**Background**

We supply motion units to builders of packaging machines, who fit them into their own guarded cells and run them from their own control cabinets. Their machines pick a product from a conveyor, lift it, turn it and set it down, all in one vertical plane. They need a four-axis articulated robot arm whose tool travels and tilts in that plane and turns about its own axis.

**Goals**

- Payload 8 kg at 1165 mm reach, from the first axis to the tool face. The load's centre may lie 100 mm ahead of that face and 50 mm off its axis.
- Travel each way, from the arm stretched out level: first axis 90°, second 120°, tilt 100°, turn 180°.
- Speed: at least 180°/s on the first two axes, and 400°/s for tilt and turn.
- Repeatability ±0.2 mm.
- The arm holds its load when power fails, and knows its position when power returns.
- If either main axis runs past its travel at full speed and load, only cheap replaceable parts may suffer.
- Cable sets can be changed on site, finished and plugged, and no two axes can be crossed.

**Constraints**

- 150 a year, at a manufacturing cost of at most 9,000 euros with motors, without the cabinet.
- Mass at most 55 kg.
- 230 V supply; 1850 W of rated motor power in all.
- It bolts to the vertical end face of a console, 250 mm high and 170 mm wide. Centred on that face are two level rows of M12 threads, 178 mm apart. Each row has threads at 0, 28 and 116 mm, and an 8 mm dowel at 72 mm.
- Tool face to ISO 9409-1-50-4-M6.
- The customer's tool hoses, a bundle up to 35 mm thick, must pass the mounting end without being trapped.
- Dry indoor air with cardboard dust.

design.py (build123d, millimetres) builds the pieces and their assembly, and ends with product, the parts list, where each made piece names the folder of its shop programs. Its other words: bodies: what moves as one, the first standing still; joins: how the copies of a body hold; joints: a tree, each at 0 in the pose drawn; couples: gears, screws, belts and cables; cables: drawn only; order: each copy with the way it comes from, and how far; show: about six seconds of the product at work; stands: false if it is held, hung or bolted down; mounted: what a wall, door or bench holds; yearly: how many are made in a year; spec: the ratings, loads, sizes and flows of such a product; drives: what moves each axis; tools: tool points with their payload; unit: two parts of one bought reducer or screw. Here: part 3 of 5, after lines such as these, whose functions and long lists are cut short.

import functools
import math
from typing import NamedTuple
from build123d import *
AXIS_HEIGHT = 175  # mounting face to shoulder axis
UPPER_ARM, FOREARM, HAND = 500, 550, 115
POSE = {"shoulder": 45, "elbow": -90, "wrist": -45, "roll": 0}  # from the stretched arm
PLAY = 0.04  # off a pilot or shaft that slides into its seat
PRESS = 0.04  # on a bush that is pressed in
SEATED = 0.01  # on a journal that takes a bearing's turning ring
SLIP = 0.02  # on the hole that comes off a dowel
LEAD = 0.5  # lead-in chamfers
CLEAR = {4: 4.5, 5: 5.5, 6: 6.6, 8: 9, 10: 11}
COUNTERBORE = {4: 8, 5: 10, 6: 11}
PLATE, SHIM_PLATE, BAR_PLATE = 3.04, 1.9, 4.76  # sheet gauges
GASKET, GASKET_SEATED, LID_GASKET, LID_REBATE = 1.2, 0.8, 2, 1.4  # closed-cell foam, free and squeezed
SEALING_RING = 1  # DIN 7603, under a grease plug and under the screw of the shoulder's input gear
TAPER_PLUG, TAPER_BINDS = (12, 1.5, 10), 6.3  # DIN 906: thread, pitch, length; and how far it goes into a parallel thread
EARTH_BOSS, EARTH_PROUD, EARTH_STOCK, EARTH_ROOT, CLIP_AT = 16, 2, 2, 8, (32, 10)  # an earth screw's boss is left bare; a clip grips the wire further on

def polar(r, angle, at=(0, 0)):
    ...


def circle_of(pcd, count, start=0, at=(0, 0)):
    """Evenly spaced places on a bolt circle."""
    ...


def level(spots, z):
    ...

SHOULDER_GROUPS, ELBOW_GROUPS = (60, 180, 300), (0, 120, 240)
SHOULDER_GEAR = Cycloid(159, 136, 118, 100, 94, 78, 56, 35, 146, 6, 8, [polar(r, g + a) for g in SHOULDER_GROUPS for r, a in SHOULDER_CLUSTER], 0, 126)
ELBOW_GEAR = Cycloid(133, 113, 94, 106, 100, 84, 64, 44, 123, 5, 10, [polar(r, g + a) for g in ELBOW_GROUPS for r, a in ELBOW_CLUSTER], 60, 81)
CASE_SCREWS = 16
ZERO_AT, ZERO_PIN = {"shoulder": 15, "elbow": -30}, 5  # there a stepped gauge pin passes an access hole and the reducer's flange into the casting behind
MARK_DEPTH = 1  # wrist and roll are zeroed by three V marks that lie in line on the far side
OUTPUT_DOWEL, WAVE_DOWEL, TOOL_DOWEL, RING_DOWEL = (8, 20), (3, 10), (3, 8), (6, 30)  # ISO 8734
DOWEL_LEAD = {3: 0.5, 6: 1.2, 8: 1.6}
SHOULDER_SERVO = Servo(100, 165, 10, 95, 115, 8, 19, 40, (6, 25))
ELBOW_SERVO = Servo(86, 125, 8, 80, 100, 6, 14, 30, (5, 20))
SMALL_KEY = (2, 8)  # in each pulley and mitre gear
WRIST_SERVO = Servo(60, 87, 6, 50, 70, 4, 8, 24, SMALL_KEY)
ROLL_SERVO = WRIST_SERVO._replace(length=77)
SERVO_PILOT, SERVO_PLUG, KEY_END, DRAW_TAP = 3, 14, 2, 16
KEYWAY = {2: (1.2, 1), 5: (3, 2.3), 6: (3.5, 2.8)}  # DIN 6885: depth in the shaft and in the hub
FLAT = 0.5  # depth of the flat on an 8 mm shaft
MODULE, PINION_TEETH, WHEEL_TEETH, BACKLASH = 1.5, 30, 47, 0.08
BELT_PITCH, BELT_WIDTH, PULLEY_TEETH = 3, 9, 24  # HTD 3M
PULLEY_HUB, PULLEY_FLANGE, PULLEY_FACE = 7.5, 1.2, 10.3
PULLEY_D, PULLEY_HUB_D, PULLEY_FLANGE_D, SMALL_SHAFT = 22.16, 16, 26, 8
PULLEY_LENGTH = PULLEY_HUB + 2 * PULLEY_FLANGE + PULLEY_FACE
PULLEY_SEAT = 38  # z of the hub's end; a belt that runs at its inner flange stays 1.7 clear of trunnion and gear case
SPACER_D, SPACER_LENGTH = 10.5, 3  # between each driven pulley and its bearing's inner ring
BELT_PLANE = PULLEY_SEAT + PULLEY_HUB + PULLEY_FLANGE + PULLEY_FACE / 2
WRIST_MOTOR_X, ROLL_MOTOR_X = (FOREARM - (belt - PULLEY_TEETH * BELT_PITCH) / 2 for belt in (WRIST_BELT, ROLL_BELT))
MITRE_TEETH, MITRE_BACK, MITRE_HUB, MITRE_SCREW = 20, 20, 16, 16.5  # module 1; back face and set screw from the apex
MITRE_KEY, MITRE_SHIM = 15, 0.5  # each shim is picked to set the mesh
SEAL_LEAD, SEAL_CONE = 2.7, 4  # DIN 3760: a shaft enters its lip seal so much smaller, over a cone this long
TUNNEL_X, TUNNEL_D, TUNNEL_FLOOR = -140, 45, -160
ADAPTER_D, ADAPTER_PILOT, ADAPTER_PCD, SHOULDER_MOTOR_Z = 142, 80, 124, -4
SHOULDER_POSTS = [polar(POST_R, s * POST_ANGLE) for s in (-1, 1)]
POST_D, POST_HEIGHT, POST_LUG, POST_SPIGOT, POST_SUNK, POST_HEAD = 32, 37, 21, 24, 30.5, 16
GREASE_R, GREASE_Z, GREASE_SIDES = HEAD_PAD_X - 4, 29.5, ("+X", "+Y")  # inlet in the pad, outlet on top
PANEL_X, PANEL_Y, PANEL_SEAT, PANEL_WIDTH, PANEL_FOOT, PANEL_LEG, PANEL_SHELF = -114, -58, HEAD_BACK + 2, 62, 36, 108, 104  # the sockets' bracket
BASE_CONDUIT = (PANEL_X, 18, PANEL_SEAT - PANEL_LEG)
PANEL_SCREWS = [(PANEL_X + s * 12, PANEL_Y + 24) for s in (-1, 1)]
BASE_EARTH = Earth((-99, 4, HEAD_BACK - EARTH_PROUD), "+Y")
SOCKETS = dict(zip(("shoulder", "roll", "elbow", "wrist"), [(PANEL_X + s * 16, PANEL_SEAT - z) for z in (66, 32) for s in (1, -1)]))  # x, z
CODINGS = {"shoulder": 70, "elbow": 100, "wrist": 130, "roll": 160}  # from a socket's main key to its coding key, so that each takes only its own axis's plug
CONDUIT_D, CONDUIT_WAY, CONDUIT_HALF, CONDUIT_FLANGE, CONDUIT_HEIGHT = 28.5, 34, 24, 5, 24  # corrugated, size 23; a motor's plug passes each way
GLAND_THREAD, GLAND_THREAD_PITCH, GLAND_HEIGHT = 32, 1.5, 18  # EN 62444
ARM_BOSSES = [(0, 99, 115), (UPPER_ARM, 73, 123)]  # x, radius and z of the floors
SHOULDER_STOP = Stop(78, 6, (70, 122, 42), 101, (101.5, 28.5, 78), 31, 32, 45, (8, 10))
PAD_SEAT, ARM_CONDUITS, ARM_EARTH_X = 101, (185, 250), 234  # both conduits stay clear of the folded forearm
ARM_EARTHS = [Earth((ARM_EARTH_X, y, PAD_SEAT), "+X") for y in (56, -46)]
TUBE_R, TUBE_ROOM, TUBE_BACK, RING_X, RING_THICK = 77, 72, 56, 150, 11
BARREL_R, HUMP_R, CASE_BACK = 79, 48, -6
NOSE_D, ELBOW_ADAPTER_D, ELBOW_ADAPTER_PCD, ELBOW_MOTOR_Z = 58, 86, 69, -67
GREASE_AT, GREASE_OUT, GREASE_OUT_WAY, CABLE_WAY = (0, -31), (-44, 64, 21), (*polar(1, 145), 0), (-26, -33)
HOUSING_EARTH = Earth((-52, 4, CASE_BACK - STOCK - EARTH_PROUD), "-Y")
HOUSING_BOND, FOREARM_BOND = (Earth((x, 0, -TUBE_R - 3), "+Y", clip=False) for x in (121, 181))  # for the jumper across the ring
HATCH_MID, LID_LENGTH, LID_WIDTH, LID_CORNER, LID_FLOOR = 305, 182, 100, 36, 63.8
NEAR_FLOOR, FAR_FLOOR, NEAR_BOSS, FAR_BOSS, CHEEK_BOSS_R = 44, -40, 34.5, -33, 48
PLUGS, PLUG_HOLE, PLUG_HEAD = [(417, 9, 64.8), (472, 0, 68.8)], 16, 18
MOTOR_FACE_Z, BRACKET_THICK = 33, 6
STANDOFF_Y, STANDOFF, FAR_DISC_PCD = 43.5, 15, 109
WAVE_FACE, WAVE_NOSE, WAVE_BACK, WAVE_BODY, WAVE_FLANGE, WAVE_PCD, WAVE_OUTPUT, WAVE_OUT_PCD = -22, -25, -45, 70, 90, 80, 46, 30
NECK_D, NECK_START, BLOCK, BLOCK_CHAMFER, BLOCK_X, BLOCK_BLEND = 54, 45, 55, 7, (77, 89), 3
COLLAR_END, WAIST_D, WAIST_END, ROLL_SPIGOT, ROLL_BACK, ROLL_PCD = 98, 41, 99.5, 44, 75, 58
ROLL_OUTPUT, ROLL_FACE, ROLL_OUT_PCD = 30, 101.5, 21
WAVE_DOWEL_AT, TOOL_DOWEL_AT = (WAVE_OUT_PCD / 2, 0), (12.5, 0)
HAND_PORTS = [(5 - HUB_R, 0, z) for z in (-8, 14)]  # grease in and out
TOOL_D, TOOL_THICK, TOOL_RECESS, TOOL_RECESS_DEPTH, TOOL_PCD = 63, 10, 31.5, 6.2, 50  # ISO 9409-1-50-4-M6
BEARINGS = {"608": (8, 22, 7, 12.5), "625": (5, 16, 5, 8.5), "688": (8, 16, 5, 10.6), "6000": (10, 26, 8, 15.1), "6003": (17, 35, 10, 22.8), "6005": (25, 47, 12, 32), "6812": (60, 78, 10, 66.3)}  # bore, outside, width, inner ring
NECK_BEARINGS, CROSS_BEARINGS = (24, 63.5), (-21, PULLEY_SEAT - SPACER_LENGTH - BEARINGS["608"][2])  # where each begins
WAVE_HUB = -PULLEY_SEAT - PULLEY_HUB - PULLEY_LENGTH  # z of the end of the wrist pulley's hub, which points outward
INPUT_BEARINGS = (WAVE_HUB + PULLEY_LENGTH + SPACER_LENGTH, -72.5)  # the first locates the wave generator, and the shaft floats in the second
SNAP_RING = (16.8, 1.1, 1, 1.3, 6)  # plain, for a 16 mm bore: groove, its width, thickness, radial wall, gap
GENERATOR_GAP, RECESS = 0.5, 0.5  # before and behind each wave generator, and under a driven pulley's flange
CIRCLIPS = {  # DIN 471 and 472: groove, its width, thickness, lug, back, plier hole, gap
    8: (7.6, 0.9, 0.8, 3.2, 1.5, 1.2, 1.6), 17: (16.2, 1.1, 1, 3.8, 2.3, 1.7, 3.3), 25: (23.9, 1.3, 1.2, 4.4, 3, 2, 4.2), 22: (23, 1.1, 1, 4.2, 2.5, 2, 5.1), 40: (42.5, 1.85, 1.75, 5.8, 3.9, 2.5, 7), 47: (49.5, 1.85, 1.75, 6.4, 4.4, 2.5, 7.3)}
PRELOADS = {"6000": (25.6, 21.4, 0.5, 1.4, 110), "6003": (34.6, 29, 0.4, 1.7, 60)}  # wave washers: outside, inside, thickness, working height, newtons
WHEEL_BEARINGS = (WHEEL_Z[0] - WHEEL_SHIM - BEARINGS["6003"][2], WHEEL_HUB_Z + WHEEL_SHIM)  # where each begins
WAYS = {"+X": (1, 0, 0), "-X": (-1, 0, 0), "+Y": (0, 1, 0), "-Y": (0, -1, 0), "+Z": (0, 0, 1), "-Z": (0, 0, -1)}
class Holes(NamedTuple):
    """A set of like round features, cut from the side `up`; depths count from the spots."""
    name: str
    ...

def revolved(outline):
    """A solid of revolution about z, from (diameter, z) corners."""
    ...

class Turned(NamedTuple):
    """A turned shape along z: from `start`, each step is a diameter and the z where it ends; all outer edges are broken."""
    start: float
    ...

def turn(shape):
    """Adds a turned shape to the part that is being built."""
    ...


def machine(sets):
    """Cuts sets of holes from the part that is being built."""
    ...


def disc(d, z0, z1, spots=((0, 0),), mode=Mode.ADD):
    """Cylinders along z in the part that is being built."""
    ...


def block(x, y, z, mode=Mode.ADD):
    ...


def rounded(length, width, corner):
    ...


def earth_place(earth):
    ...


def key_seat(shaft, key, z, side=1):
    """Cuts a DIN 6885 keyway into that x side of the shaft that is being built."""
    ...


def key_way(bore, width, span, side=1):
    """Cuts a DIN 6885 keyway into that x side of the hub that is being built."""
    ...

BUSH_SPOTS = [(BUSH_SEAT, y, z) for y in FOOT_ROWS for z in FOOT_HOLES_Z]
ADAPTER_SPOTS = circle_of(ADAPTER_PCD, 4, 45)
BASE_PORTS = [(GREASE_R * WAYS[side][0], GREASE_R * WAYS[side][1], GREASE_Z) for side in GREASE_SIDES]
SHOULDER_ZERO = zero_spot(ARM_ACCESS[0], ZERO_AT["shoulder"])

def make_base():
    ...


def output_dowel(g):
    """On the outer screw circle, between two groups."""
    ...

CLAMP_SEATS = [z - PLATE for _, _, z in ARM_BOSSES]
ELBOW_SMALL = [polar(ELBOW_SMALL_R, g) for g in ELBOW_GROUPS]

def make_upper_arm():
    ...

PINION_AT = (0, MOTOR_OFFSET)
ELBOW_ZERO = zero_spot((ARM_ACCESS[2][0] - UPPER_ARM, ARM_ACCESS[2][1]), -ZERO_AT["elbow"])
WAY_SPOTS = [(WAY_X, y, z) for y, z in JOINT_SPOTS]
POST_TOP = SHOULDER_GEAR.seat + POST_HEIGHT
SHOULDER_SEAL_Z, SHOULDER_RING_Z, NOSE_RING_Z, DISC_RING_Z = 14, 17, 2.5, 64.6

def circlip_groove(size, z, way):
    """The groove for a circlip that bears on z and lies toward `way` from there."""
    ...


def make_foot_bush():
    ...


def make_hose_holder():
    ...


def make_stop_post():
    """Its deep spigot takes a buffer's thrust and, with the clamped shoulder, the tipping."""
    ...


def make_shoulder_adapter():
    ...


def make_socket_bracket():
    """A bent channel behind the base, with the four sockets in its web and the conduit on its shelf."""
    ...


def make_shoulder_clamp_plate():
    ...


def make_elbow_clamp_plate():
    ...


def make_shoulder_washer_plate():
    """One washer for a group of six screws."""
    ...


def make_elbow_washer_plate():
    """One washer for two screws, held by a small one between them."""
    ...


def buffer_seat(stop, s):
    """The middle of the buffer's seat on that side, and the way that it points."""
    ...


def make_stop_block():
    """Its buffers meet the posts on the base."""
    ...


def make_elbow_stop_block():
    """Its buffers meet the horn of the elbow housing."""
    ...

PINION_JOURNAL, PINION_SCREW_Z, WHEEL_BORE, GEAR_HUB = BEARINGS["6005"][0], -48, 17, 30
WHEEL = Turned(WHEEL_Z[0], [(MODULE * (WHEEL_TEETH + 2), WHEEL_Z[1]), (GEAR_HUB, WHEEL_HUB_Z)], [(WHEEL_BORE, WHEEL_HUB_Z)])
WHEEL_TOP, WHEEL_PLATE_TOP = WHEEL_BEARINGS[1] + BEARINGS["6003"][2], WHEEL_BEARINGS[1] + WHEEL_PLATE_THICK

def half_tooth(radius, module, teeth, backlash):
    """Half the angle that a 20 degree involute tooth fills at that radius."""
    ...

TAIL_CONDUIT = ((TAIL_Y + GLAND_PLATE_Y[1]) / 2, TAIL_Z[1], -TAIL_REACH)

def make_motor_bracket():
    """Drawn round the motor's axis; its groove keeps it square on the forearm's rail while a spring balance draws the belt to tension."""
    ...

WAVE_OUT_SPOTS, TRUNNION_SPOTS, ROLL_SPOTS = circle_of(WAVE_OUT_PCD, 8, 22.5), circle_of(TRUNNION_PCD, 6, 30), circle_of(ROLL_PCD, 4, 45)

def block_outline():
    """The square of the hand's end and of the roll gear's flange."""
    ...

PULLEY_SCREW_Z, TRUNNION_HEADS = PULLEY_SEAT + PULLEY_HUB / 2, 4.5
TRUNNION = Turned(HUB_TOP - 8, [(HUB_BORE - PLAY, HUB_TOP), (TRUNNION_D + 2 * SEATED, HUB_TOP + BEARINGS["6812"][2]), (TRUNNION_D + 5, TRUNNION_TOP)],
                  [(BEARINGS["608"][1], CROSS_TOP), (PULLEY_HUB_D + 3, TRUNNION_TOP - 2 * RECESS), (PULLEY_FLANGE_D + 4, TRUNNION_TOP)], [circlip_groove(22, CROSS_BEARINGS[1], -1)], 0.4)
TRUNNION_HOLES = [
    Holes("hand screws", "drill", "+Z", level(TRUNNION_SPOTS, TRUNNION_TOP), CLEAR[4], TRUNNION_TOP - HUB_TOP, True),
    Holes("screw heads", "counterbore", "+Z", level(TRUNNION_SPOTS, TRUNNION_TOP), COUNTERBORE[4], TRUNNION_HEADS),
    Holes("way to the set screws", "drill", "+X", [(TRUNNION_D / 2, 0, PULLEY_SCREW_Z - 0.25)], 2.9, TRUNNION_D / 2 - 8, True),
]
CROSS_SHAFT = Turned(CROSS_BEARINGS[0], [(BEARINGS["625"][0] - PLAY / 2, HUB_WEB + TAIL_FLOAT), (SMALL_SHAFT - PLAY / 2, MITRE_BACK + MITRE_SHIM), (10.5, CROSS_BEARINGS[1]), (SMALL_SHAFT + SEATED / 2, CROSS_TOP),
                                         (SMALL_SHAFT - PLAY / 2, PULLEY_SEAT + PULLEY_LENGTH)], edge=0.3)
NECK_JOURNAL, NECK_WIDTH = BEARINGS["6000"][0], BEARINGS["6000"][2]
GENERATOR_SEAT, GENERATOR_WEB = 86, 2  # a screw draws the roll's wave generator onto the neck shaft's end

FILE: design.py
NECK_SHAFT = Turned(9, [(SMALL_SHAFT - PLAY / 2, MITRE_BACK + MITRE_SHIM), (NECK_JOURNAL + SEATED, NECK_BEARINGS[0] + NECK_WIDTH), (13, NECK_BEARINGS[1]), (NECK_JOURNAL + SEATED, ROLL_BACK - 1), (SMALL_SHAFT - PLAY / 2, GENERATOR_SEAT)], edge=0.3)
NECK_SHAFT_HOLES = [Holes("wave generator screw", "tap", "+Z", [(0, 0, GENERATOR_SEAT)], 4, 9.5)]
CROSS_FLATS = [(MITRE_SCREW - 3, MITRE_SCREW + 3), (PULLEY_SCREW_Z - 2, PULLEY_SCREW_Z + 2)]  # the pulley's flat ends on both sides of its set screw
NECK_FLATS = [CROSS_FLATS[0], (ROLL_BACK, NECK_SHAFT.end)]
CROSS_KEYS, NECK_KEYS = [MITRE_KEY, BELT_PLANE], [MITRE_KEY]  # opposite the flats
TOOL_BACK = HAND - TOOL_THICK
TOOL_FLANGE = Turned(WAIST_END + 0.5, [(WAIST_D - 1, TOOL_BACK), (TOOL_D, HAND)], [(ROLL_OUTPUT, ROLL_FACE), (10, HAND - TOOL_RECESS_DEPTH), (TOOL_RECESS, HAND)])
ROLL_OUT_SPOTS, TOOL_HEADS, TOOL_MARKS = circle_of(ROLL_OUT_PCD, 6, 30), 4.2, {-1: 4, 1: MARK_DEPTH}  # the x side of each notch, and its depth
TOOL_HOLES = [
    Holes("tool screws", "tap", "+Z", level(circle_of(TOOL_PCD, 4, 45), HAND), 6, TOOL_THICK, True),
    Holes("tool pin", "ream", "+Z", [(TOOL_PCD / 2, 0, HAND)], 6, TOOL_THICK, True),
    Holes("gear dowel", "ream", "+Z", level([TOOL_DOWEL_AT], HAND - TOOL_RECESS_DEPTH), TOOL_DOWEL[0] - PRESS / 2, HAND - TOOL_RECESS_DEPTH - ROLL_FACE, True),
    Holes("gear screws", "drill", "+Z", level(ROLL_OUT_SPOTS, HAND - TOOL_RECESS_DEPTH), CLEAR[4], HAND - TOOL_RECESS_DEPTH - ROLL_FACE, True),
    Holes("screw heads", "counterbore", "+Z", level(ROLL_OUT_SPOTS, HAND - TOOL_RECESS_DEPTH), COUNTERBORE[4], TOOL_HEADS),
]


def flat(span, d=SMALL_SHAFT):
    """Cuts a flat on the +x side of the shaft that is being built."""
    block((d / 2 - FLAT, d), (-d, d), span, Mode.SUBTRACT)


def make_trunnion():
    with BuildPart() as trunnion:
        turn(TRUNNION)
        machine(TRUNNION_HOLES)
    return trunnion.part


def make_cross_shaft():
    with BuildPart() as shaft:
        turn(CROSS_SHAFT)
        for span in CROSS_FLATS:
            flat(span)
        for z in CROSS_KEYS:
            key_seat(SMALL_SHAFT, SMALL_KEY, z, -1)
    return shaft.part


def make_neck_shaft():
    with BuildPart() as shaft:
        turn(NECK_SHAFT)
        for span in NECK_FLATS:
            flat(span)
        for z in NECK_KEYS:
            key_seat(SMALL_SHAFT, SMALL_KEY, z, -1)
        machine(NECK_SHAFT_HOLES)
    return shaft.part


PULLEY_SPACER = Turned(0, [(SPACER_D, SPACER_LENGTH)], [(SMALL_SHAFT + 0.1, SPACER_LENGTH)], edge=0.2)


def make_pulley_spacer():
    """A driven pulley is pushed home on it, and its belt then runs in line with the motor's."""
    with BuildPart() as spacer:
        turn(PULLEY_SPACER)
    return spacer.part


def make_tool_flange():
    """ISO 9409-1-50-4-M6, with the zero mark beside the pin hole."""
    with BuildPart() as flange:
        turn(TOOL_FLANGE)
        machine(TOOL_HOLES)
        with BuildSketch(Plane.XY.offset(TOOL_BACK)):
            for s, depth in TOOL_MARKS.items():
                with Locations((s * (TOOL_D / 2 - depth), 0)):
                    Polygon((0, 0), (6 * s, -6 * s), (6 * s, 6 * s), align=None)
        extrude(amount=TOOL_THICK, mode=Mode.SUBTRACT)
    return flange.part


# ---- Servo motors, each sold as one unit
def servo_layout(s):
    """Diameter and z, from and to, of what a servo holds."""
    rooms = {"front bearing": (0.42, 0.03, 0.12), "stator": (0.88, 0.14, 0.52), "rear bearing": (0.42, 0.54, 0.63), "brake": (0.78, 0.65, 0.77), "encoder": (0.62, 0.83, 0.96)}
    layout = {name: (round(d * s.frame), -round(last * s.length), -round(first * s.length)) for name, (d, first, last) in rooms.items()}
    d, bottom, top = layout["front bearing"]
    return layout | {"rear bearing": (d, layout["rear bearing"][2] + bottom - top, layout["rear bearing"][2])}


def servo_plug(s):
    """Where the cable meets a servo's keyed plug: behind the large ones, on top of the small ones."""
    return (-s.frame / 6, s.frame / 6, -s.length - SERVO_PLUG) if s.shaft > SMALL_SHAFT else (0, s.frame / 2 + SERVO_PLUG / 2, -round(0.66 * s.length))


def key_middle(s):
    return s.reach - KEY_END - s.key[1] / 2


def ring(outside, inside, z0, z1):
    with BuildPart() as part:
        disc(outside, z0, z1)
        disc(inside, z0, z1, mode=Mode.SUBTRACT)
    return part.part


def make_servo_case(s):
    body, (x, y, z) = round(0.8 * s.length), servo_plug(s)
    with BuildPart() as case:
        for corner, length in ((round(0.07 * s.frame), s.flange), (math.ceil(s.frame - (s.pcd / 2 - s.screw) * math.sqrt(2)), body)):
            with BuildSketch() as outline:
                Rectangle(s.frame, s.frame)
                chamfer(outline.vertices(), corner)
            extrude(amount=-length)
        disc(round(0.8 * s.frame), -s.length, -body)
        fillet(case.edges().group_by(Axis.Z)[0], 2)
        disc(s.pilot - PLAY, 0, SERVO_PILOT)
        disc(CLEAR[s.screw], -s.flange, 0, circle_of(s.pcd, 4, 45), Mode.SUBTRACT)
        if s.shaft > SMALL_SHAFT:
            disc(20, z, -s.length + 1, [(x, y)])
        else:
            block((-11, 11), (s.frame / 2, s.frame / 2 + SERVO_PLUG - 1), (z - 9, z + 9))
        for d, z0, z1 in servo_layout(s).values():
            disc(d, z0, z1, mode=Mode.SUBTRACT)
        disc(s.shaft + 6, servo_layout(s)["encoder"][2], -1, mode=Mode.SUBTRACT)
        disc(s.shaft + 0.2, -1, SERVO_PILOT, mode=Mode.SUBTRACT)
    return case.part


def make_servo_stator(s):
    d, z0, z1 = servo_layout(s)["stator"]
    return ring(d, s.frame / 2 + 1, z0, z1)


def make_servo_inset(s, name):
    """A bearing, the brake or the encoder."""
    d, z0, z1 = servo_layout(s)[name]
    return ring(d, s.shaft + (PLAY if "bearing" in name else 1), 0, z1 - z0)


def make_servo_rotor(s):
    layout = servo_layout(s)
    with BuildPart() as rotor:
        disc(s.shaft - PLAY, layout["encoder"][1] + 2, s.reach)
        chamfer(rotor.edges().group_by(Axis.Z)[-1], LEAD)
        disc(s.shaft + 4, layout["rear bearing"][2] + PLAY, layout["front bearing"][1] - PLAY)
        disc(s.frame / 2, layout["stator"][1] + 3, layout["stator"][2] - 3)
        key_seat(s.shaft, s.key, key_middle(s), 1 if s.shaft > SMALL_SHAFT else -1)
        if s.shaft == SMALL_SHAFT:
            flat((SERVO_PILOT + 1, s.reach))
        if s is SHOULDER_SERVO:
            disc(6, s.reach - DRAW_TAP, s.reach, mode=Mode.SUBTRACT)
    return rotor.part


# ---- Cycloidal reducers, each sold as one unit
ECCENTRIC, SUN_D = 1.3, 20  # the input gear is a loose pinion among the three spur gears


def cycloid_layout(g):
    """The z, from and to, of what a reducer holds."""
    depths = {"flange": (22, 0), "front disc": (30, 23), "rear disc": (37.5, 30.5), "rear flange": (48.5, 38.5), "spur gears": (56.5, 49.5), "input gear": (57.5, 46.5), "front bearing": (22, 13), "seal": (12, 6)}
    return {name: (g.face - deep, g.face - shallow) for name, (deep, shallow) in depths.items()}


def crank_spots(g):
    return circle_of(round(0.57 * g.output), 3, g.cranks)


def post_spots(g):
    return circle_of(round(0.6 * g.output), 3, g.cranks + 60)


def case_ring(g):
    """Bore of the O-ring behind a reducer's case."""
    return g.body - 9


def make_reducer_case(g):
    with BuildPart() as case:
        turn(Turned(g.back, [(g.body - PLAY, g.seat), (g.flange, g.top), (g.body - 2, g.nose)], [(g.output + 6, g.nose)], edge=0.3))
        add(ring(case_ring(g) + 5, case_ring(g), g.back, g.back + 1.5), mode=Mode.SUBTRACT)
        disc(CLEAR[g.screw], g.seat, g.top, circle_of(g.pcd, CASE_SCREWS), Mode.SUBTRACT)
        disc(ZERO_PIN + 1, g.seat, g.top, [SHOULDER_ZERO if g is SHOULDER_GEAR else ELBOW_ZERO], Mode.SUBTRACT)
    return case.part


def make_reducer_carrier(g):
    at = cycloid_layout(g)
    with BuildPart() as carrier:
        turn(Turned(at["flange"][0], [(g.output - 10, at["front bearing"][1]), (g.output - PLAY, g.face)]))
        disc(g.output - 10, *at["rear flange"])
        disc(round(0.2 * g.output), at["rear flange"][1], at["flange"][0], post_spots(g))
        disc(12, at["rear flange"][0], at["flange"][0] + 5, crank_spots(g), Mode.SUBTRACT)
        disc(SUN_D + 1, *at["rear flange"], mode=Mode.SUBTRACT)
        disc(OUTPUT_DOWEL[0], g.face - OUTPUT_DOWEL[1] / 2, g.face, [output_dowel(g)], Mode.SUBTRACT)
        disc(g.out_screw, g.face - 2 * g.out_screw, g.face, g.out_spots, Mode.SUBTRACT)
    return carrier.part


def make_reducer_disc(g, side):
    """side: 1 for the front disc, -1 for the rear one, which is half a turn behind."""
    z0, z1 = cycloid_layout(g)["front disc" if side > 0 else "rear disc"]
    with BuildPart() as wheel:
        with Locations((side * ECCENTRIC, 0)):
            disc(g.output + 3, z0, z1)
            for d, spots in ((WHEEL_BORE + 6, [(0, 0)]), (18, crank_spots(g)), (round(0.2 * g.output) + 3, post_spots(g))):
                disc(d, z0, z1, spots, Mode.SUBTRACT)
    return wheel.part


def make_reducer_crank(g):
    at = cycloid_layout(g)
    with BuildPart() as crank:
        disc(12, at["spur gears"][0], at["flange"][0] + 5)
        disc(round(0.57 * g.output) - 21, *at["spur gears"])
        disc(18, *at["front disc"], [(ECCENTRIC, 0)])
        disc(18, *at["rear disc"], [(-ECCENTRIC, 0)])
    return crank.part


def make_reducer_bearing(g):
    return ring(g.output + 6 - PLAY, g.output - 10, 0, 9)


def make_reducer_seal(g):
    return ring(g.output + 6, g.output - 1, *cycloid_layout(g)["seal"])


SHOULDER_SUN = cycloid_layout(SHOULDER_GEAR)["input gear"]


def make_shoulder_input_gear():
    """A screw draws it onto the motor's keyed shaft, and a copper ring under the head keeps the grease out of the keyway; its hub enters the lip seal from the dry side."""
    s, start, hub = SHOULDER_SERVO, SHOULDER_MOTOR_Z + SERVO_PILOT + 3, SHOULDER_SUN[0]
    with BuildPart() as gear:
        turn(Turned(start, [(GEAR_HUB, hub - SEAL_CONE - 1), (GEAR_HUB - SEAL_LEAD, hub), (SUN_D, SHOULDER_SUN[1])],
                    [(s.shaft, SHOULDER_MOTOR_Z + s.reach), (CLEAR[6], SHOULDER_SUN[1])], edge=0.3, cones={hub - SEAL_CONE - 1: SEAL_CONE}))
        key_way(s.shaft, s.key[0], (start, SHOULDER_MOTOR_Z + s.reach))
    return gear.part


WHEEL_KEY_Z = (WHEEL.start + WHEEL.end) / 2


def make_elbow_input_gear():
    """Its keyed tail carries the wheel, between two ball bearings."""
    with BuildPart() as gear:
        turn(Turned(WHEEL_BEARINGS[0] - 2.6, [(WHEEL_BORE + SEATED, WHEEL_TOP), (SUN_D, cycloid_layout(ELBOW_GEAR)["input gear"][1])], grooves=[circlip_groove(WHEEL_BORE, WHEEL_BEARINGS[0], -1)], edge=0.3))
        key_seat(WHEEL_BORE, ELBOW_SERVO.key, WHEEL_KEY_Z)
    return gear.part


# ---- Strain wave gear units
WAVE_SPOTS, WAVE_TAP = circle_of(WAVE_PCD, 6, 30), 8.5
WAVE_RACE, ROLL_RACE = (WAVE_FACE - 10, WAVE_FACE - 5), (WAIST_END - 6, WAIST_END - 1)  # crossed roller bearings
ROLL_HEADS, WAVE_WALL, WAVE_KEY = 4.5, INPUT_BEARINGS[0] + BEARINGS["688"][2], -BELT_PLANE
WAVE_ROOM, ROLL_ROOM = (WAVE_WALL + 0.8, WAVE_RACE[0] + 1), (ROLL_BACK + 3, ROLL_RACE[0] - 2)  # of each wave generator
ROLL_PLUG, ROLL_PLUG_SUNK = (10, 1, 8), 3  # DIN 906, and how far its thread starts below the face; it closes the way to the wave generator's screw
WAVE_PLUG, WAVE_PLUG_SUNK = ROLL_PLUG, ROLL_PLUG_SUNK  # the same plug closes the way by which an anvil backs the wrist's wave generator
WAVE_DRAW_TAP = Holes("draw thread", "tap", "-Z", [(0, 0, INPUT_BEARINGS[1])], 4, 8)  # in the end of the wrist's input shaft, for the stud that draws a new bearing on in service, when the hand covers that way


def make_wrist_gear_case():
    """Its input bearing lies between a shoulder and a snap ring."""
    with BuildPart() as case:
        turn(Turned(WAVE_BACK, [(WAVE_FLANGE, FAR_FLOOR), (WAVE_BODY - PLAY, WAVE_NOSE)],
                    [(PULLEY_FLANGE_D + 4, WAVE_BACK + RECESS), (BEARINGS["688"][1], WAVE_WALL), (14, WAVE_ROOM[0]), (54 + PLAY, WAVE_RACE[1] + PLAY), (WAVE_OUTPUT + PLAY, WAVE_NOSE)],
                    [(SNAP_RING[0], INPUT_BEARINGS[0] - SNAP_RING[1], INPUT_BEARINGS[0], True)], edge=0.2))
        disc(CLEAR[4], WAVE_BACK, FAR_FLOOR, WAVE_SPOTS, Mode.SUBTRACT)
    return case.part


def make_wrist_gear_output():
    """Flexspline and output flange."""
    with BuildPart() as output:
        turn(Turned(WAVE_ROOM[0] + PLAY, [(54, WAVE_RACE[1]), (WAVE_OUTPUT - PLAY, WAVE_FACE)], [(52, WAVE_ROOM[1]), (WAVE_PLUG[0], WAVE_FACE - WAVE_PLUG_SUNK), (WAVE_PLUG[0] + 0.5, WAVE_FACE)], edge=0.2))
        disc(4, WAVE_FACE - WAVE_TAP, WAVE_FACE, WAVE_OUT_SPOTS, Mode.SUBTRACT)
        disc(WAVE_DOWEL[0] + SLIP, WAVE_FACE - WAVE_DOWEL[1] / 2, WAVE_FACE, [WAVE_DOWEL_AT], Mode.SUBTRACT)
    return output.part


def make_wrist_wave_generator():
    """Its shoulder and a circlip hold bearing, spacer and pulley between them, so that bearing takes the 80 N of thrust both ways."""
    with BuildPart() as generator:
        turn(Turned(INPUT_BEARINGS[1], [(SMALL_SHAFT - SEATED, INPUT_BEARINGS[0]), (SMALL_SHAFT + SEATED / 2, WAVE_WALL), (10, WAVE_ROOM[0] + GENERATOR_GAP), (52 - PLAY, WAVE_ROOM[1] - GENERATOR_GAP)],
                    grooves=[circlip_groove(SMALL_SHAFT, WAVE_HUB, -1)], edge=0.3))
        flat((WAVE_HUB + 1, WAVE_HUB + PULLEY_HUB))
        key_seat(SMALL_SHAFT, SMALL_KEY, WAVE_KEY, -1)
        machine([WAVE_DRAW_TAP])
    return generator.part


def make_roll_gear_case():
    """Its nose presses a wave washer on the neck's outer bearing."""
    with BuildPart() as case:
        turn(Turned(NECK_BEARINGS[1] + NECK_WIDTH + PRELOADS["6000"][3], [(BEARINGS["6000"][1] - 0.2, ROLL_BACK), (ROLL_SPIGOT - PLAY, COLLAR_END), (WAIST_D, WAIST_END)], edge=0.3))
        extrude(Pos(0, 0, BLOCK_X[1]) * block_outline(), COLLAR_END - BLOCK_X[1])
        disc(21, ROLL_BACK - 3, ROLL_ROOM[0], mode=Mode.SUBTRACT)
        disc(36 + PLAY, ROLL_ROOM[0], ROLL_RACE[1] + PLAY, mode=Mode.SUBTRACT)
        disc(ROLL_OUTPUT + PLAY, ROLL_RACE[1], WAIST_END, mode=Mode.SUBTRACT)
        disc(CLEAR[4], BLOCK_X[1], COLLAR_END, ROLL_SPOTS, Mode.SUBTRACT)
        disc(7.5, COLLAR_END - ROLL_HEADS, COLLAR_END, ROLL_SPOTS, Mode.SUBTRACT)
    return case.part


def make_roll_gear_output():
    """Flexspline and output flange."""
    with BuildPart() as output:
        turn(Turned(ROLL_ROOM[0] + PLAY, [(36, ROLL_RACE[1]), (ROLL_OUTPUT - PLAY, ROLL_FACE)], [(34, ROLL_ROOM[1]), (ROLL_PLUG[0], ROLL_FACE - ROLL_PLUG_SUNK), (ROLL_PLUG[0] + 0.5, ROLL_FACE)], edge=0.2))
        disc(4, ROLL_FACE - WAVE_TAP, ROLL_FACE, ROLL_OUT_SPOTS, Mode.SUBTRACT)
        disc(TOOL_DOWEL[0] + SLIP, ROLL_FACE - TOOL_DOWEL[1] / 2, ROLL_FACE, [TOOL_DOWEL_AT], Mode.SUBTRACT)
    return output.part

def make_roll_wave_generator():
    """A flat in its bore takes the torque, and its web is screwed to the shaft's end."""
    start, end = ROLL_ROOM[0] + GENERATOR_GAP, ROLL_ROOM[1] - GENERATOR_GAP
    with BuildPart() as generator:
        turn(Turned(start, [(34 - PLAY, end)], [(SMALL_SHAFT, GENERATOR_SEAT), (CLEAR[4], GENERATOR_SEAT + GENERATOR_WEB), (COUNTERBORE[4], end)], edge=0.3))
        block((SMALL_SHAFT / 2 - FLAT + PLAY / 2, SMALL_SHAFT), (-3, 3), (start + 1, GENERATOR_SEAT))
    return generator.part


# ---- Belts, pulleys and mitre gears
PULLEY_PITCH_R = PULLEY_TEETH * BELT_PITCH / math.tau
BELT_BACK, BELT_LAND, BELT_TOOTH = 0.8, 0.38, [(1, 0), (0.5, 1.15)]  # HTD 3M; half a tooth: along the belt, depth


def make_pulley():
    with BuildPart() as pulley:
        with BuildSketch(Plane.XY.offset(PULLEY_HUB + PULLEY_FLANGE)):
            Circle(PULLEY_D / 2)
            with PolarLocations(PULLEY_D / 2, PULLEY_TEETH):
                Polygon((0.3, -1.1), (0.3, 1.1), (-1.28, 0.7), (-1.28, -0.7), align=None, mode=Mode.SUBTRACT)
        extrude(amount=PULLEY_FACE)
        disc(PULLEY_HUB_D, 0, PULLEY_HUB)
        for z in (PULLEY_HUB, PULLEY_LENGTH - PULLEY_FLANGE):
            disc(PULLEY_FLANGE_D, z, z + PULLEY_FLANGE)
        disc(SMALL_SHAFT, 0, PULLEY_LENGTH, mode=Mode.SUBTRACT)
        key_way(SMALL_SHAFT, SMALL_KEY[0], (0, PULLEY_LENGTH), -1)
        machine([Holes("set screw", "drill", "+X", [(PULLEY_HUB_D / 2, 0, PULLEY_HUB / 2)], 4, PULLEY_HUB_D / 2, True)])
    return pulley.part


def make_belt(length):
    """Round a pulley at the origin and one further along x."""
    run, r = (length - PULLEY_TEETH * BELT_PITCH) / 2, PULLEY_PITCH_R

    def point(s, depth):
        half, s = divmod(s % length, length / 2)
        x, y = (s, r - depth) if s < run else polar(r - depth, 90 - math.degrees((s - run) / r), (run, 0))
        return (run - x, -y) if half else (x, y)

    tooth = [(-u, depth) for u, depth in BELT_TOOTH] + BELT_TOOTH[::-1]
    with BuildPart() as belt:
        with BuildSketch(Plane.XY.offset(-BELT_WIDTH / 2)):
            with Locations((run / 2, 0)):
                SlotCenterToCenter(run, 2 * (r + BELT_BACK))
            Polygon(*[point(k * BELT_PITCH + u, BELT_LAND + depth) for k in range(length // BELT_PITCH) for u, depth in tooth][::-1], align=None, mode=Mode.SUBTRACT)
        extrude(amount=BELT_WIDTH)
    return belt.part


def make_mitre_gear():
    """The cones' apex is the origin, and a tooth stands on +x."""
    pitch, lean = MITRE_TEETH / 2, math.sqrt(0.5)
    back_cone, toe = pitch / lean, 0.7

    def heel(height):
        return pitch + height * lean, pitch - height * lean

    flank = [(height, half_tooth(back_cone + height, 1, 2 * back_cone, BACKLASH) * (back_cone + height) / heel(height)[0]) for height in (-1.25, -0.6, 0, 0.55, 1.1)]
    outline = [polar(heel(h)[0] * pitch / heel(h)[1], 360 * k / MITRE_TEETH + s * a) for k in range(MITRE_TEETH) for s in (-1, 1) for h, a in flank[::-s]]
    (tip_r, tip_z), (root_r, root_z) = heel(1), heel(-2.5)
    with BuildPart() as gear:
        sections = [Face(Wire.make_polygon([(x * k, y * k, pitch * k) for x, y in outline])) for k in (0.6, 1.3)]
        loft(sections, ruled=True)
        add(revolved([(0, root_z * toe), (2 * root_r * toe, root_z * toe), (2 * tip_r * toe, tip_z * toe), (2 * tip_r, tip_z), (2 * root_r, root_z), (0, root_z)]), mode=Mode.INTERSECT)
        disc(MITRE_HUB, root_z, MITRE_BACK)
        disc(SMALL_SHAFT, 0, MITRE_BACK, mode=Mode.SUBTRACT)
        key_way(SMALL_SHAFT, SMALL_KEY[0], (0, MITRE_BACK), -1)
        machine([Holes("set screw", "drill", "+X", [(MITRE_HUB / 2, 0, MITRE_SCREW)], 4, MITRE_HUB / 2, True)])
    return gear.part


# ---- Bearings, seals, clips and keys
RACEWAY = 1.2  # the balls run this much deeper than the inner ring's rim, across


@functools.cache
def make_inner_ring(size):
    bore, _, width, inner = BEARINGS[size]
    with BuildPart() as part:
        turn(Turned(0, [(inner, 0.3 * width), (inner - RACEWAY, 0.7 * width), (inner, width)], [(bore, width)], edge=0.2))
    return part.part


@functools.cache
def make_outer_ring(size):
    """With the balls and their shields."""
    _, outside, width, inner = BEARINGS[size]
    rim, shield = (outside + 2 * inner) / 3 + 1, inner + 0.1
    with BuildPart() as part:
        turn(Turned(0, [(outside, width)], [(rim, 0.5), (shield, 0.3 * width + PLAY), (shield - RACEWAY, 0.7 * width - PLAY), (shield, width - 0.5), (rim, width)], edge=0.3))
    return part.part


def make_shaft_seal(shaft, outside, width=7):
    """The lip faces the grease at +z."""
    r, room = shaft / 2, (outside - shaft) / 2
    shell = [(0.93, 0), (1, 0.1), (1, 0.9), (0.93, 1), (0.76, 1), (0.72, 0.95), (0.72, 0.28)]
    lip = [(0.3, 0.28), (0.25, 0.42), (0.36, 0.8), (0.3, 0.95), (0.23, 0.95), (0, 0.72), (0.2, 0.28), (0.22, 0)]
    return revolved([(2 * (r + a * room), b * width) for a, b in shell] + [(2 * (r + a * width), b * width) for a, b in lip])


@functools.cache
def make_o_ring(bore, cord):
    with BuildPart() as part:
        Torus((bore + cord) / 2, cord / 2)
    return part.part


def make_circlip(size):
    groove, _, thick, lug, back, hole, gap = CIRCLIPS[size]
    way = -1 if groove > size else 1  # from the groove's floor into the ring
    r, across = groove / 2, gap / 2 + hole
    with BuildPart() as clip:
        with BuildSketch(mode=Mode.PRIVATE) as lugs:
            Circle(max(r, r + way * lug))
            Circle(min(r, r + way * lug), mode=Mode.SUBTRACT)
            Rectangle(gap + 4 * hole, groove, align=(Align.CENTER, Align.MAX), mode=Mode.INTERSECT)
        with BuildSketch():
            for radius, shift, mode in zip(*[pair[::way] for pair in ((r + way * 0.8 * back, r), (way * 0.2 * back, 0))], (Mode.ADD, Mode.SUBTRACT)):
                with Locations((0, shift)):
                    Circle(radius, mode=mode)
            add(lugs.sketch)
            Rectangle(gap, groove, align=(Align.CENTER, Align.MAX), mode=Mode.SUBTRACT)
            with Locations(*[(s * across, -math.sqrt((r + way * (lug - hole)) ** 2 - across ** 2)) for s in (-1, 1)]):
                Circle(hole / 2, mode=Mode.SUBTRACT)
        extrude(amount=thick)
    return clip.part


def make_snap_ring():
    groove, _, thick, wall, gap = SNAP_RING
    with BuildPart() as part:
        add(ring(groove, groove - 2 * wall, 0, thick))
        block((-gap / 2, gap / 2), (-groove, 0), (0, thick), Mode.SUBTRACT)
    return part.part


@functools.cache
def make_key(width, length):
    with BuildPart() as key:
        with BuildSketch():
            SlotOverall(length, width)
        extrude(amount=width)
    return key.part


@functools.cache
def make_dowel(d, length):
    """Its lead stands on z = 0."""
    lead = DOWEL_LEAD[d]
    with BuildPart() as pin:
        disc(d, lead, length)
        fillet(pin.edges().sort_by(Axis.Z)[-1], 0.08 * d)
        Cone(d / 2 - lead * math.tan(math.radians(15)), d / 2, lead, align=(Align.CENTER, Align.CENTER, Align.MIN))
    return pin.part


def make_wave_washer(size):
    """Three waves, at their working height."""
    outside, inside, thick, height, _ = PRELOADS[size]
    wave = (height - thick) / 2
    rims = [Edge.make_spline([(*polar(d / 2, a), wave + wave * math.cos(math.radians(3 * a))) for a in range(0, 360, 10)], periodic=True) for d in (inside, outside)]
    with BuildPart() as washer:
        extrude(Face.make_surface_from_curves(*rims), amount=thick, dir=(0, 0, 1))
    return washer.part


# ---- Screws and fittings
HEADS = {4: (7, 3), 5: (8.5, 4), 6: (10, 5), 8: (13, 6), 10: (16, 8)}  # ISO 4762: head and key


def hexagon(flats, z0, z1, mode=Mode.ADD):
    with BuildSketch(Plane.XY.offset(z0), mode=Mode.PRIVATE) as face:
        RegularPolygon(flats / 2, 6, major_radius=False)
    extrude(face.sketch, z1 - z0, mode=mode)


def screw(d, length, head, key, depth):
    """head: its outline as (diameter, z), up from the shank."""
    with BuildPart() as part:
        add(revolved([(0, -length), (0.8 * d, -length), (d, 0.1 * d - length), *head, (0, head[-1][1])]))
        hexagon(key, head[-1][1] - depth, head[-1][1], Mode.SUBTRACT)
    return part.part


@functools.cache
def make_cap_screw(d, length):
    head, key = HEADS[d]
    return screw(d, length, [(d, 0), (head, 0), (head, 0.9 * d), (head - 0.18 * d, d)], key, 0.55 * d)


@functools.cache
def make_button_screw(d, length):
    return screw(d, length, [(d, 0), *[(d * a, d * b) for a, b in ((1.9, 0), (1.9, 0.08), (1.7, 0.24), (1.3, 0.43), (0.8, 0.55))]], {4: 2.5, 5: 3}[d], 0.35 * d)


@functools.cache
def make_countersunk_screw(length):
    return screw(4, length, [(4, -2.48), (8.96, 0)], 2.5, 1.8)


@functools.cache
def make_set_screw():
    return screw(4, 4, [(4, 0)], 2, 1.5)


@functools.cache
def make_grease_plug():
    return screw(10, 8, [(10, 0), (14, 0), (14, 2.5), (13, 3)], 5, 5)


def make_blanking_plug():
    with BuildPart() as plug:
        turn(Turned(-8, [(12, 0)]))
        hexagon(17, 0, 7)
    return plug.part


def make_taper_plug(d, pitch, length):
    with BuildPart() as plug:
        with Locations((0, 0, -length / 2)):  # the thread tapers 1:16
            Cone(d / 2 - length / 64, d / 2 + length / 64, length)
        chamfer(plug.edges().group_by(Axis.Z)[0] + plug.edges().group_by(Axis.Z)[-1], 0.6 * pitch)
        hexagon(d / 2, -length / 2, 0, Mode.SUBTRACT)
    return plug.part


BUFFER_PLATE = 2


def make_buffer(stop):
    """The polyurethane, bonded to the stud's plate."""
    with BuildPart() as buffer:
        disc(stop.d, BUFFER_PLATE, stop.length)
        fillet(buffer.edges().group_by(Axis.Z)[-1], 2)
    return buffer.part


def make_buffer_stud(stop):
    with BuildPart() as stud:
        turn(Turned(-stop.stud[1], [(stop.stud[0], 0), (stop.d, BUFFER_PLATE)], edge=0.3))
    return stud.part


def make_hole_plug():
    stem, rib = PLUG_HOLE - 1, PLUG_HOLE + 0.09  # the ribs are 16.6 across until they are pushed in
    with BuildPart() as plug:
        turn(Turned(-4, [(stem, -3.4), (rib, -2.4), (stem, -1.7), (rib, -0.7), (stem, 0), (PLUG_HEAD, 1.2)], [(PLUG_HOLE - 3, 0), (0, 1.2)], edge=0.3))
    return plug.part


def make_standoff():
    with BuildPart() as standoff:
        hexagon(7, 0, STANDOFF)
        disc(4, -8, 0)
        disc(4, STANDOFF - 8, STANDOFF, mode=Mode.SUBTRACT)
    return standoff.part


def make_gland():
    """Its two halves close round a slit grommet on the finished cables, and are one solid here"""
    with BuildPart() as gland:
        turn(Turned(-8, [(GLAND_THREAD, 0), (GLAND_THREAD + 8, GLAND_HEIGHT - 8)]))
        hexagon(GLAND_THREAD + 2, GLAND_HEIGHT - 8, GLAND_HEIGHT)
        disc(16, -8, GLAND_HEIGHT, mode=Mode.SUBTRACT)
    return gland.part


@functools.cache
def make_conduit_flange():
    """Its two halves close round the conduit's ribs and a slit grommet that grips each cable, and are one solid here"""
    with BuildPart() as flange:
        extrude(rounded(2 * CONDUIT_HALF + 12, CONDUIT_WAY + 6, 8), CONDUIT_FLANGE)
        turn(Turned(0, [(CONDUIT_D + 8, CONDUIT_HEIGHT)]))
        disc(CONDUIT_D, 2 * CONDUIT_FLANGE, CONDUIT_HEIGHT, mode=Mode.SUBTRACT)
        disc(22, 0, CONDUIT_HEIGHT, mode=Mode.SUBTRACT)
        disc(CLEAR[5], 0, CONDUIT_FLANGE, [(s * CONDUIT_HALF, 0) for s in (-1, 1)], Mode.SUBTRACT)
    return flange.part


SWIVEL_SLEEVE, SWIVEL_COLLAR, SWIVEL_COLLAR_Z, SWIVEL_PLAY = 32.5, 35, (12, 16), 0.2


def make_conduit_swivel():
    """Its grommet grips each cable, and its sleeve turns with the conduit, which is therefore never twisted; the halves are one solid here"""
    with BuildPart() as swivel:
        add(make_conduit_flange())
        disc(CONDUIT_D + 10, 0, CONDUIT_HEIGHT)
        disc(22, 0, CONDUIT_HEIGHT, mode=Mode.SUBTRACT)
        disc(SWIVEL_SLEEVE + SWIVEL_PLAY, 2 * CONDUIT_FLANGE, CONDUIT_HEIGHT, mode=Mode.SUBTRACT)
        disc(SWIVEL_COLLAR + SWIVEL_PLAY, SWIVEL_COLLAR_Z[0], SWIVEL_COLLAR_Z[1] + SWIVEL_PLAY, mode=Mode.SUBTRACT)
    return swivel.part


def make_conduit_swivel_sleeve():
    """Closes round the conduit's ribs; its collar runs in the swivel's groove."""
    with BuildPart() as sleeve:
        turn(Turned(2 * CONDUIT_FLANGE + SWIVEL_PLAY, [(SWIVEL_SLEEVE, SWIVEL_COLLAR_Z[0]), (SWIVEL_COLLAR, SWIVEL_COLLAR_Z[1]), (SWIVEL_SLEEVE, CONDUIT_HEIGHT + 1), (CONDUIT_D + 8, CONDUIT_HEIGHT + 8)],
                    [(CONDUIT_D, CONDUIT_HEIGHT + 8)], edge=0.3))
    return sleeve.part


SOCKET_BACK, NUT_THICK = 36, 4


def make_socket(joint):
    """Eight poles, a wide main key and a narrow coding key; the plug comes from +z, and the cap at the back clamps the cable."""
    with BuildPart() as socket:
        turn(Turned(-SOCKET_BACK, [(15, -33), (18, -24), (17, -12), (20, 0), (27, 3), (23, 18)], [(0, 6), (19, 18)]))
        for angle, half in ((0, 1), (CODINGS[joint], 0.6)):
            with Locations(Rot(0, 0, angle)):
                block((8, 10), (-half, half), (6, 17))
        disc(1.5, 6, 14, circle_of(11, 8, 22.5))
    return socket.part


def make_socket_nut():
    with BuildPart() as nut:
        hexagon(24, 0, NUT_THICK)
        disc(20, 0, NUT_THICK, mode=Mode.SUBTRACT)
    return nut.part


EARTH_WIRE, CLIP_WIDTH, CLIP_THICK = 4.5, 9.5, 1.2
CLIP_EYE = EARTH_WIRE / 2 + CLIP_THICK


@functools.cache
def make_wire_clip():
    """Drawn round its screw; the wire runs along x."""
    with BuildPart() as clip:
        with BuildSketch():
            with Locations((0, -CLIP_AT[1] / 2)):
                Rectangle(CLIP_WIDTH, CLIP_AT[1])
            Circle(CLIP_WIDTH / 2)
            Circle(5.3 / 2, mode=Mode.SUBTRACT)
        extrude(amount=2 * CLIP_THICK)
        for radius, mode in ((CLIP_EYE, Mode.ADD), (EARTH_WIRE / 2, Mode.SUBTRACT)):
            with Locations(Pos(0, -CLIP_AT[1], CLIP_EYE) * Rot(0, 90, 0)):
                Cylinder(radius, CLIP_WIDTH, mode=mode)
    return clip.part


LUG_PALM, LUG_THICK, LUG_END, LUG_TUBE, LUG_BARREL, WAVE_WASHER = 8.5, 1.7, 15.75, 4.8, 7, 0.5


@functools.cache
def make_earth_lug():
    """The wire leaves along x."""
    with BuildPart() as lug:
        disc(LUG_PALM, 0, LUG_THICK)
        block((0, LUG_PALM / 2), (-LUG_PALM / 2, LUG_PALM / 2), (0, LUG_THICK))
        for x, width, height, corner in ((LUG_PALM / 2, LUG_PALM, LUG_THICK, 0.3), (LUG_END - LUG_BARREL, LUG_TUBE, LUG_TUBE, 2.3)):
            with BuildSketch(Plane.YZ.offset(x)):
                with Locations((0, height / 2)):
                    RectangleRounded(width, height, corner)
        loft()
        add(Pos(0, 0, LUG_TUBE / 2) * Rot(0, 90, 0) * ring(LUG_TUBE, 3.1, LUG_END - LUG_BARREL, LUG_END))
        disc(5.3, 0, LUG_THICK, mode=Mode.SUBTRACT)
    return lug.part


@functools.cache
def make_washer(bore, outside, thick=1):
    return ring(outside, bore, 0, thick)


# ---- Where the links stand
SHOULDER_LEVEL = HAND - polar(UPPER_ARM, POSE["shoulder"])[1] - polar(FOREARM, POSE["shoulder"] + POSE["elbow"])[1]  # the flange's face lies at z = 0
BASE = Pos(AXIS_HEIGHT, 0, SHOULDER_LEVEL) * Rot(90, 0, 0)
ARM = BASE * Rot(0, 0, POSE["shoulder"])
ARM_END = ARM * Pos(UPPER_ARM, 0)
FORE = ARM_END * Rot(0, 0, POSE["elbow"])
WRIST = FORE * Pos(FOREARM, 0)
PALM = WRIST * Rot(0, 0, POSE["wrist"])
ALONG, FLIP = Rot(0, 90, 0), Rot(0, 180, 0)
NECK = PALM * ALONG
TOOL = NECK * Rot(0, 0, POSE["roll"])
NECK_DRIVE = NECK * Rot(0, 0, 180 / MITRE_TEETH)  # half a tooth on, to mesh
WHEEL_DRIVE = FORE * Rot(0, 0, 90)
PINION_DRIVE = FORE * Pos(*PINION_AT)
WRIST_BRACKET, ROLL_BRACKET = FORE * Pos(WRIST_MOTOR_X, 0) * FLIP, FORE * Pos(ROLL_MOTOR_X, 0)
SHOULDER_MOTOR = BASE * Pos(0, 0, SHOULDER_MOTOR_Z) * Rot(0, 0, 45)
ELBOW_MOTOR = PINION_DRIVE * Pos(0, 0, ELBOW_MOTOR_Z)
WRIST_MOTOR, ROLL_MOTOR = (bracket * Pos(0, 0, MOTOR_FACE_Z) for bracket in (WRIST_BRACKET, ROLL_BRACKET))
SHOULDER_DRIVE = BASE * Rot(0, 0, 45)
PULLEYS = [*[frame * Pos(0, 0, PULLEY_SEAT) for frame in (WRIST_BRACKET, ROLL_BRACKET, PALM)], WRIST * Pos(0, 0, WAVE_HUB)]
MITRES = [PALM, NECK_DRIVE]
GLAND_PLATE = FORE * Plane.YZ.offset(TUBE_BACK).location
HATCH = FORE * Plane((HATCH_MID, LID_FLOOR, 0), x_dir=(1, 0, 0), z_dir=(0, 1, 0)).location
ELBOW_BLOCK = ARM_END * Rot(0, 0, 180)
GLAND_PLATE_FACE, WASHER_Z = -GASKET_SEATED - BAR_PLATE, [z for _, _, z in ARM_BOSSES]
SOCKET_SPOTS = [(x, PANEL_Y, z) for x, z in SOCKETS.values()]
EARTH_POINTS = [(BASE, BASE_EARTH), *[(ARM, earth) for earth in ARM_EARTHS], (FORE, HOUSING_EARTH), (FORE, HOUSING_BOND), (FORE, FOREARM_BOND)]
EARTHS = [frame * earth_place(earth) for frame, earth in EARTH_POINTS]
CLIPS = [frame * earth_place(earth) * Pos(*CLIP_AT) for frame, earth in EARTH_POINTS if earth.clip]
GLAND_PLATE_AT = GLAND_PLATE * Pos(0, 0, GLAND_PLATE_FACE)
CONDUITS = [BASE * Pos(*BASE_CONDUIT) * FLIP, *[ARM * Pos(x, 0, PAD_SEAT) * Rot(0, 0, 90) * FLIP for x in ARM_CONDUITS],
            GLAND_PLATE_AT * Plane(TAIL_CONDUIT, x_dir=WAYS["+Z"], z_dir=WAYS["-Y"]).location]


def facing(frame, spots, up="+Z"):
    """Places whose z points to that side of the frame."""
    return [frame * Plane(spot, z_dir=WAYS.get(up, up)).location for spot in spots]


GREASE_HOLES = [*[place for side, spot in zip(GREASE_SIDES, BASE_PORTS) for place in facing(BASE, [spot], side)],  # an inlet and an outlet for each gear room, but the elbow's outlet is a taper port
                *facing(FORE, level([GREASE_AT], CASE_BACK), "-Z"), *facing(PALM, HAND_PORTS, "-X")]
SOCKET_AT = dict(zip(SOCKETS, facing(BASE, SOCKET_SPOTS, "-Y")))
TAPER_PORTS = [*facing(FORE, WAY_SPOTS, "+X"), *facing(FORE, [GREASE_OUT], GREASE_OUT_WAY)]


def buffers(frame, stop):
    return [facing(frame, [spot], up)[0] for spot, up in (buffer_seat(stop, s) for s in (-1, 1))]


def inset(s, name):
    return Pos(0, 0, servo_layout(s)[name][1])


def servo_bearings(frame, s):
    return [frame * inset(s, name) for name in ("front bearing", "rear bearing")]


def motor_screws(frame, s):
    return facing(frame, level(circle_of(s.pcd, 4, 45), -s.flange), "-Z")


def main_bearings(frame, g):
    return [frame * Pos(0, 0, cycloid_layout(g)[name][0]) for name in ("front bearing", "rear flange")]


def case_screws(frame, g):
    return facing(frame, level(circle_of(g.pcd, CASE_SCREWS), g.top))


def key_place(shaft, width, z):
    return Plane((shaft / 2 - KEYWAY[width][0], 0, z), x_dir=(0, 0, 1), z_dir=(1, 0, 0)).location


def small_keys():
    """Pulleys 1 to 4, then both mitre gears."""
    shafts = [(WRIST_MOTOR, key_middle(WRIST_SERVO)), (ROLL_MOTOR, key_middle(ROLL_SERVO)), (PALM, CROSS_KEYS[1]), (WRIST, WAVE_KEY), *[(frame, MITRE_KEY) for frame in MITRES]]
    return [frame * Rot(0, 0, 180) * key_place(SMALL_SHAFT, SMALL_KEY[0], z) for frame, z in shafts]


def on_flat(z):
    return Pos(SMALL_SHAFT / 2 - FLAT + 4, 0, z) * ALONG


if __name__ == "__main__":
    pulley, mitre_gear, bracket, taper_plug = make_pulley(), make_mitre_gear(), make_motor_bracket(), make_taper_plug(*TAPER_PLUG)
    bush, post, socket_nut, standoff, spacer = make_foot_bush(), make_stop_post(), make_socket_nut(), make_standoff(), make_pulley_spacer()
    shoulder_washer, elbow_washer, hole_plug, blanking_plug = make_shoulder_washer_plate(), make_elbow_washer_plate(), make_hole_plug(), make_blanking_plug()
    shoulder_crank, elbow_crank = make_reducer_crank(SHOULDER_GEAR), make_reducer_crank(ELBOW_GEAR)
    assembly = Compound(children=[
        BASE * make_base(),  # Base-1
        *[place * bush for place in facing(BASE, BUSH_SPOTS, "+X")],  # Foot bush
        BASE * Pos(TUNNEL_X, 0) * make_hose_holder(),  # Hose holder-1
        BASE * make_socket_bracket(),  # Socket bracket-1
        *[place * make_cap_screw(6, 16) for place in facing(BASE, level(PANEL_SCREWS, PANEL_SEAT - BAR_PLATE), "-Z")],  # Socket bracket screw
        SOCKET_AT["shoulder"] * make_socket("shoulder"),  # Shoulder socket-1
        SOCKET_AT["elbow"] * make_socket("elbow"),  # Elbow socket-1
        SOCKET_AT["wrist"] * make_socket("wrist"),  # Wrist socket-1
        SOCKET_AT["roll"] * make_socket("roll"),  # Roll socket-1
        *[place * socket_nut for place in facing(BASE * Pos(0, BAR_PLATE), SOCKET_SPOTS, "+Y")],  # Socket nut
        *[place * make_conduit_flange() for place in CONDUITS[:3]],  # Conduit flange
        CONDUITS[3] * make_conduit_swivel(),  # Conduit swivel-1
        CONDUITS[3] * make_conduit_swivel_sleeve(),  # Conduit swivel sleeve-1
        *[place * make_cap_screw(5, 12) for place in [flange * Pos(s * CONDUIT_HALF, 0, CONDUIT_FLANGE) for flange in CONDUITS for s in (-1, 1)]],  # Conduit screw
        *[place * post for place in facing(BASE, level(SHOULDER_POSTS, 0))],  # Stop post
        *[place * make_cap_screw(10, 70) for place in facing(BASE, level(SHOULDER_POSTS, POST_TOP - POST_HEAD))],  # Stop post screw
        *[place * make_washer(10.2, 14, SEALING_RING) for place in GREASE_HOLES],  # Sealing ring
        *[place * make_grease_plug() for place in [hole * Pos(0, 0, SEALING_RING) for hole in GREASE_HOLES]],  # Grease plug
        *[place * make_earth_lug() for place in EARTHS],  # Earth lug
        *[place * make_washer(5.3, 10, WAVE_WASHER) for place in [earth * Pos(0, 0, LUG_THICK) for earth in EARTHS]],  # Earth washer
        *[place * make_cap_screw(5, 10) for place in [earth * Pos(0, 0, LUG_THICK + WAVE_WASHER) for earth in EARTHS]],  # Earth screw
        *[place * make_wire_clip() for place in CLIPS],  # Wire clip
        *[place * make_cap_screw(5, 10) for place in [clip * Pos(0, 0, 2 * CLIP_THICK) for clip in CLIPS]],  # Wire clip screw
        BASE * make_shoulder_adapter(),  # Shoulder adapter-1
        BASE * Pos(0, 0, SHOULDER_RING_Z) * make_o_ring(76, 2),  # Shoulder adapter O-ring-1
        BASE * Pos(0, 0, SHOULDER_SEAL_Z) * make_shaft_seal(GEAR_HUB, 47),  # Shoulder shaft seal-1
        *[place * make_cap_screw(6, 20) for place in facing(BASE, level(ADAPTER_SPOTS, SHOULDER_MOTOR_Z + 7), "-Z")],  # Shoulder adapter screw
        SHOULDER_MOTOR * make_servo_case(SHOULDER_SERVO),  # Shoulder motor case-1
        SHOULDER_MOTOR * make_servo_stator(SHOULDER_SERVO),  # Shoulder motor stator-1
        SHOULDER_MOTOR * make_servo_rotor(SHOULDER_SERVO),  # Shoulder motor rotor-1
        SHOULDER_MOTOR * inset(SHOULDER_SERVO, "brake") * make_servo_inset(SHOULDER_SERVO, "brake"),  # Shoulder motor brake-1
        SHOULDER_MOTOR * inset(SHOULDER_SERVO, "encoder") * make_servo_inset(SHOULDER_SERVO, "encoder"),  # Shoulder motor encoder-1
        *[place * make_servo_inset(SHOULDER_SERVO, "front bearing") for place in servo_bearings(SHOULDER_MOTOR, SHOULDER_SERVO)],  # Shoulder motor bearing
        SHOULDER_MOTOR * key_place(SHOULDER_SERVO.shaft, SHOULDER_SERVO.key[0], key_middle(SHOULDER_SERVO)) * make_key(*SHOULDER_SERVO.key),  # Shoulder key-1
        *[place * make_cap_screw(8, 25) for place in motor_screws(SHOULDER_MOTOR, SHOULDER_SERVO)],  # Shoulder motor screw
        BASE * make_reducer_case(SHOULDER_GEAR),  # Shoulder reducer case-1
        BASE * make_reducer_seal(SHOULDER_GEAR),  # Shoulder reducer seal-1
        ARM * make_reducer_carrier(SHOULDER_GEAR),  # Shoulder reducer carrier-1
        ARM * make_reducer_disc(SHOULDER_GEAR, 1),  # Shoulder reducer front disc-1
        ARM * make_reducer_disc(SHOULDER_GEAR, -1),  # Shoulder reducer rear disc-1
        *[place * shoulder_crank for place in [ARM * Pos(*spot) for spot in crank_spots(SHOULDER_GEAR)]],  # Shoulder reducer crankshaft
        *[place * make_reducer_bearing(SHOULDER_GEAR) for place in main_bearings(ARM, SHOULDER_GEAR)],  # Shoulder reducer main bearing
        SHOULDER_DRIVE * make_shoulder_input_gear(),  # Shoulder reducer input gear-1
        SHOULDER_DRIVE * Pos(0, 0, SHOULDER_SUN[1]) * make_washer(6.2, 10, SEALING_RING),  # Input gear sealing ring-1
        SHOULDER_DRIVE * Pos(0, 0, SHOULDER_SUN[1] + SEALING_RING) * make_cap_screw(6, 30),  # Input gear screw-1

        *[place * make_dowel(*OUTPUT_DOWEL) for place in [frame * Pos(*output_dowel(g), g.face - OUTPUT_DOWEL[1] / 2) for frame, g in ((ARM, SHOULDER_GEAR), (ARM_END, ELBOW_GEAR))]],  # Output dowel
        BASE * Pos(0, 0, SHOULDER_GEAR.back + 0.7) * make_o_ring(case_ring(SHOULDER_GEAR), 2),  # Shoulder case O-ring-1
        *[place * make_cap_screw(6, 35) for place in case_screws(BASE, SHOULDER_GEAR)],  # Shoulder case screw

        ARM * make_upper_arm(),  # Upper arm-1
        ARM * Pos(0, 0, CLAMP_SEATS[0]) * make_shoulder_clamp_plate(),  # Shoulder clamp plate-1
        *[place * shoulder_washer for place in [ARM * Pos(0, 0, WASHER_Z[0]) * Rot(0, 0, a) for a in SHOULDER_GROUPS]],  # Shoulder washer plate
        *[place * make_cap_screw(8, 30) for place in facing(ARM, level(SHOULDER_GEAR.out_spots, WASHER_Z[0] + SHIM_PLATE))],  # Shoulder output screw
        ARM_END * Pos(0, 0, CLAMP_SEATS[1]) * make_elbow_clamp_plate(),  # Elbow clamp plate-1
        *[place * elbow_washer for place in [ARM_END * Pos(0, 0, WASHER_Z[1]) * Rot(0, 0, a) for a in ELBOW_GROUPS]],  # Elbow washer plate
        *[place * make_cap_screw(5, 12) for place in facing(ARM_END, level(ELBOW_SMALL, WASHER_Z[1] + SHIM_PLATE))],  # Washer plate screw
        *[place * make_cap_screw(10, 35) for place in facing(ARM_END, level(ELBOW_GEAR.out_spots, WASHER_Z[1] + SHIM_PLATE))],  # Elbow output screw
        ARM * make_stop_block(),  # Stop block-1
        *[place * make_buffer(SHOULDER_STOP) for place in buffers(ARM, SHOULDER_STOP)],  # Shoulder buffer
        *[place * make_buffer_stud(SHOULDER_STOP) for place in buffers(ARM, SHOULDER_STOP)],  # Shoulder buffer stud
        ELBOW_BLOCK * make_elbow_stop_block(),  # Elbow stop block-1
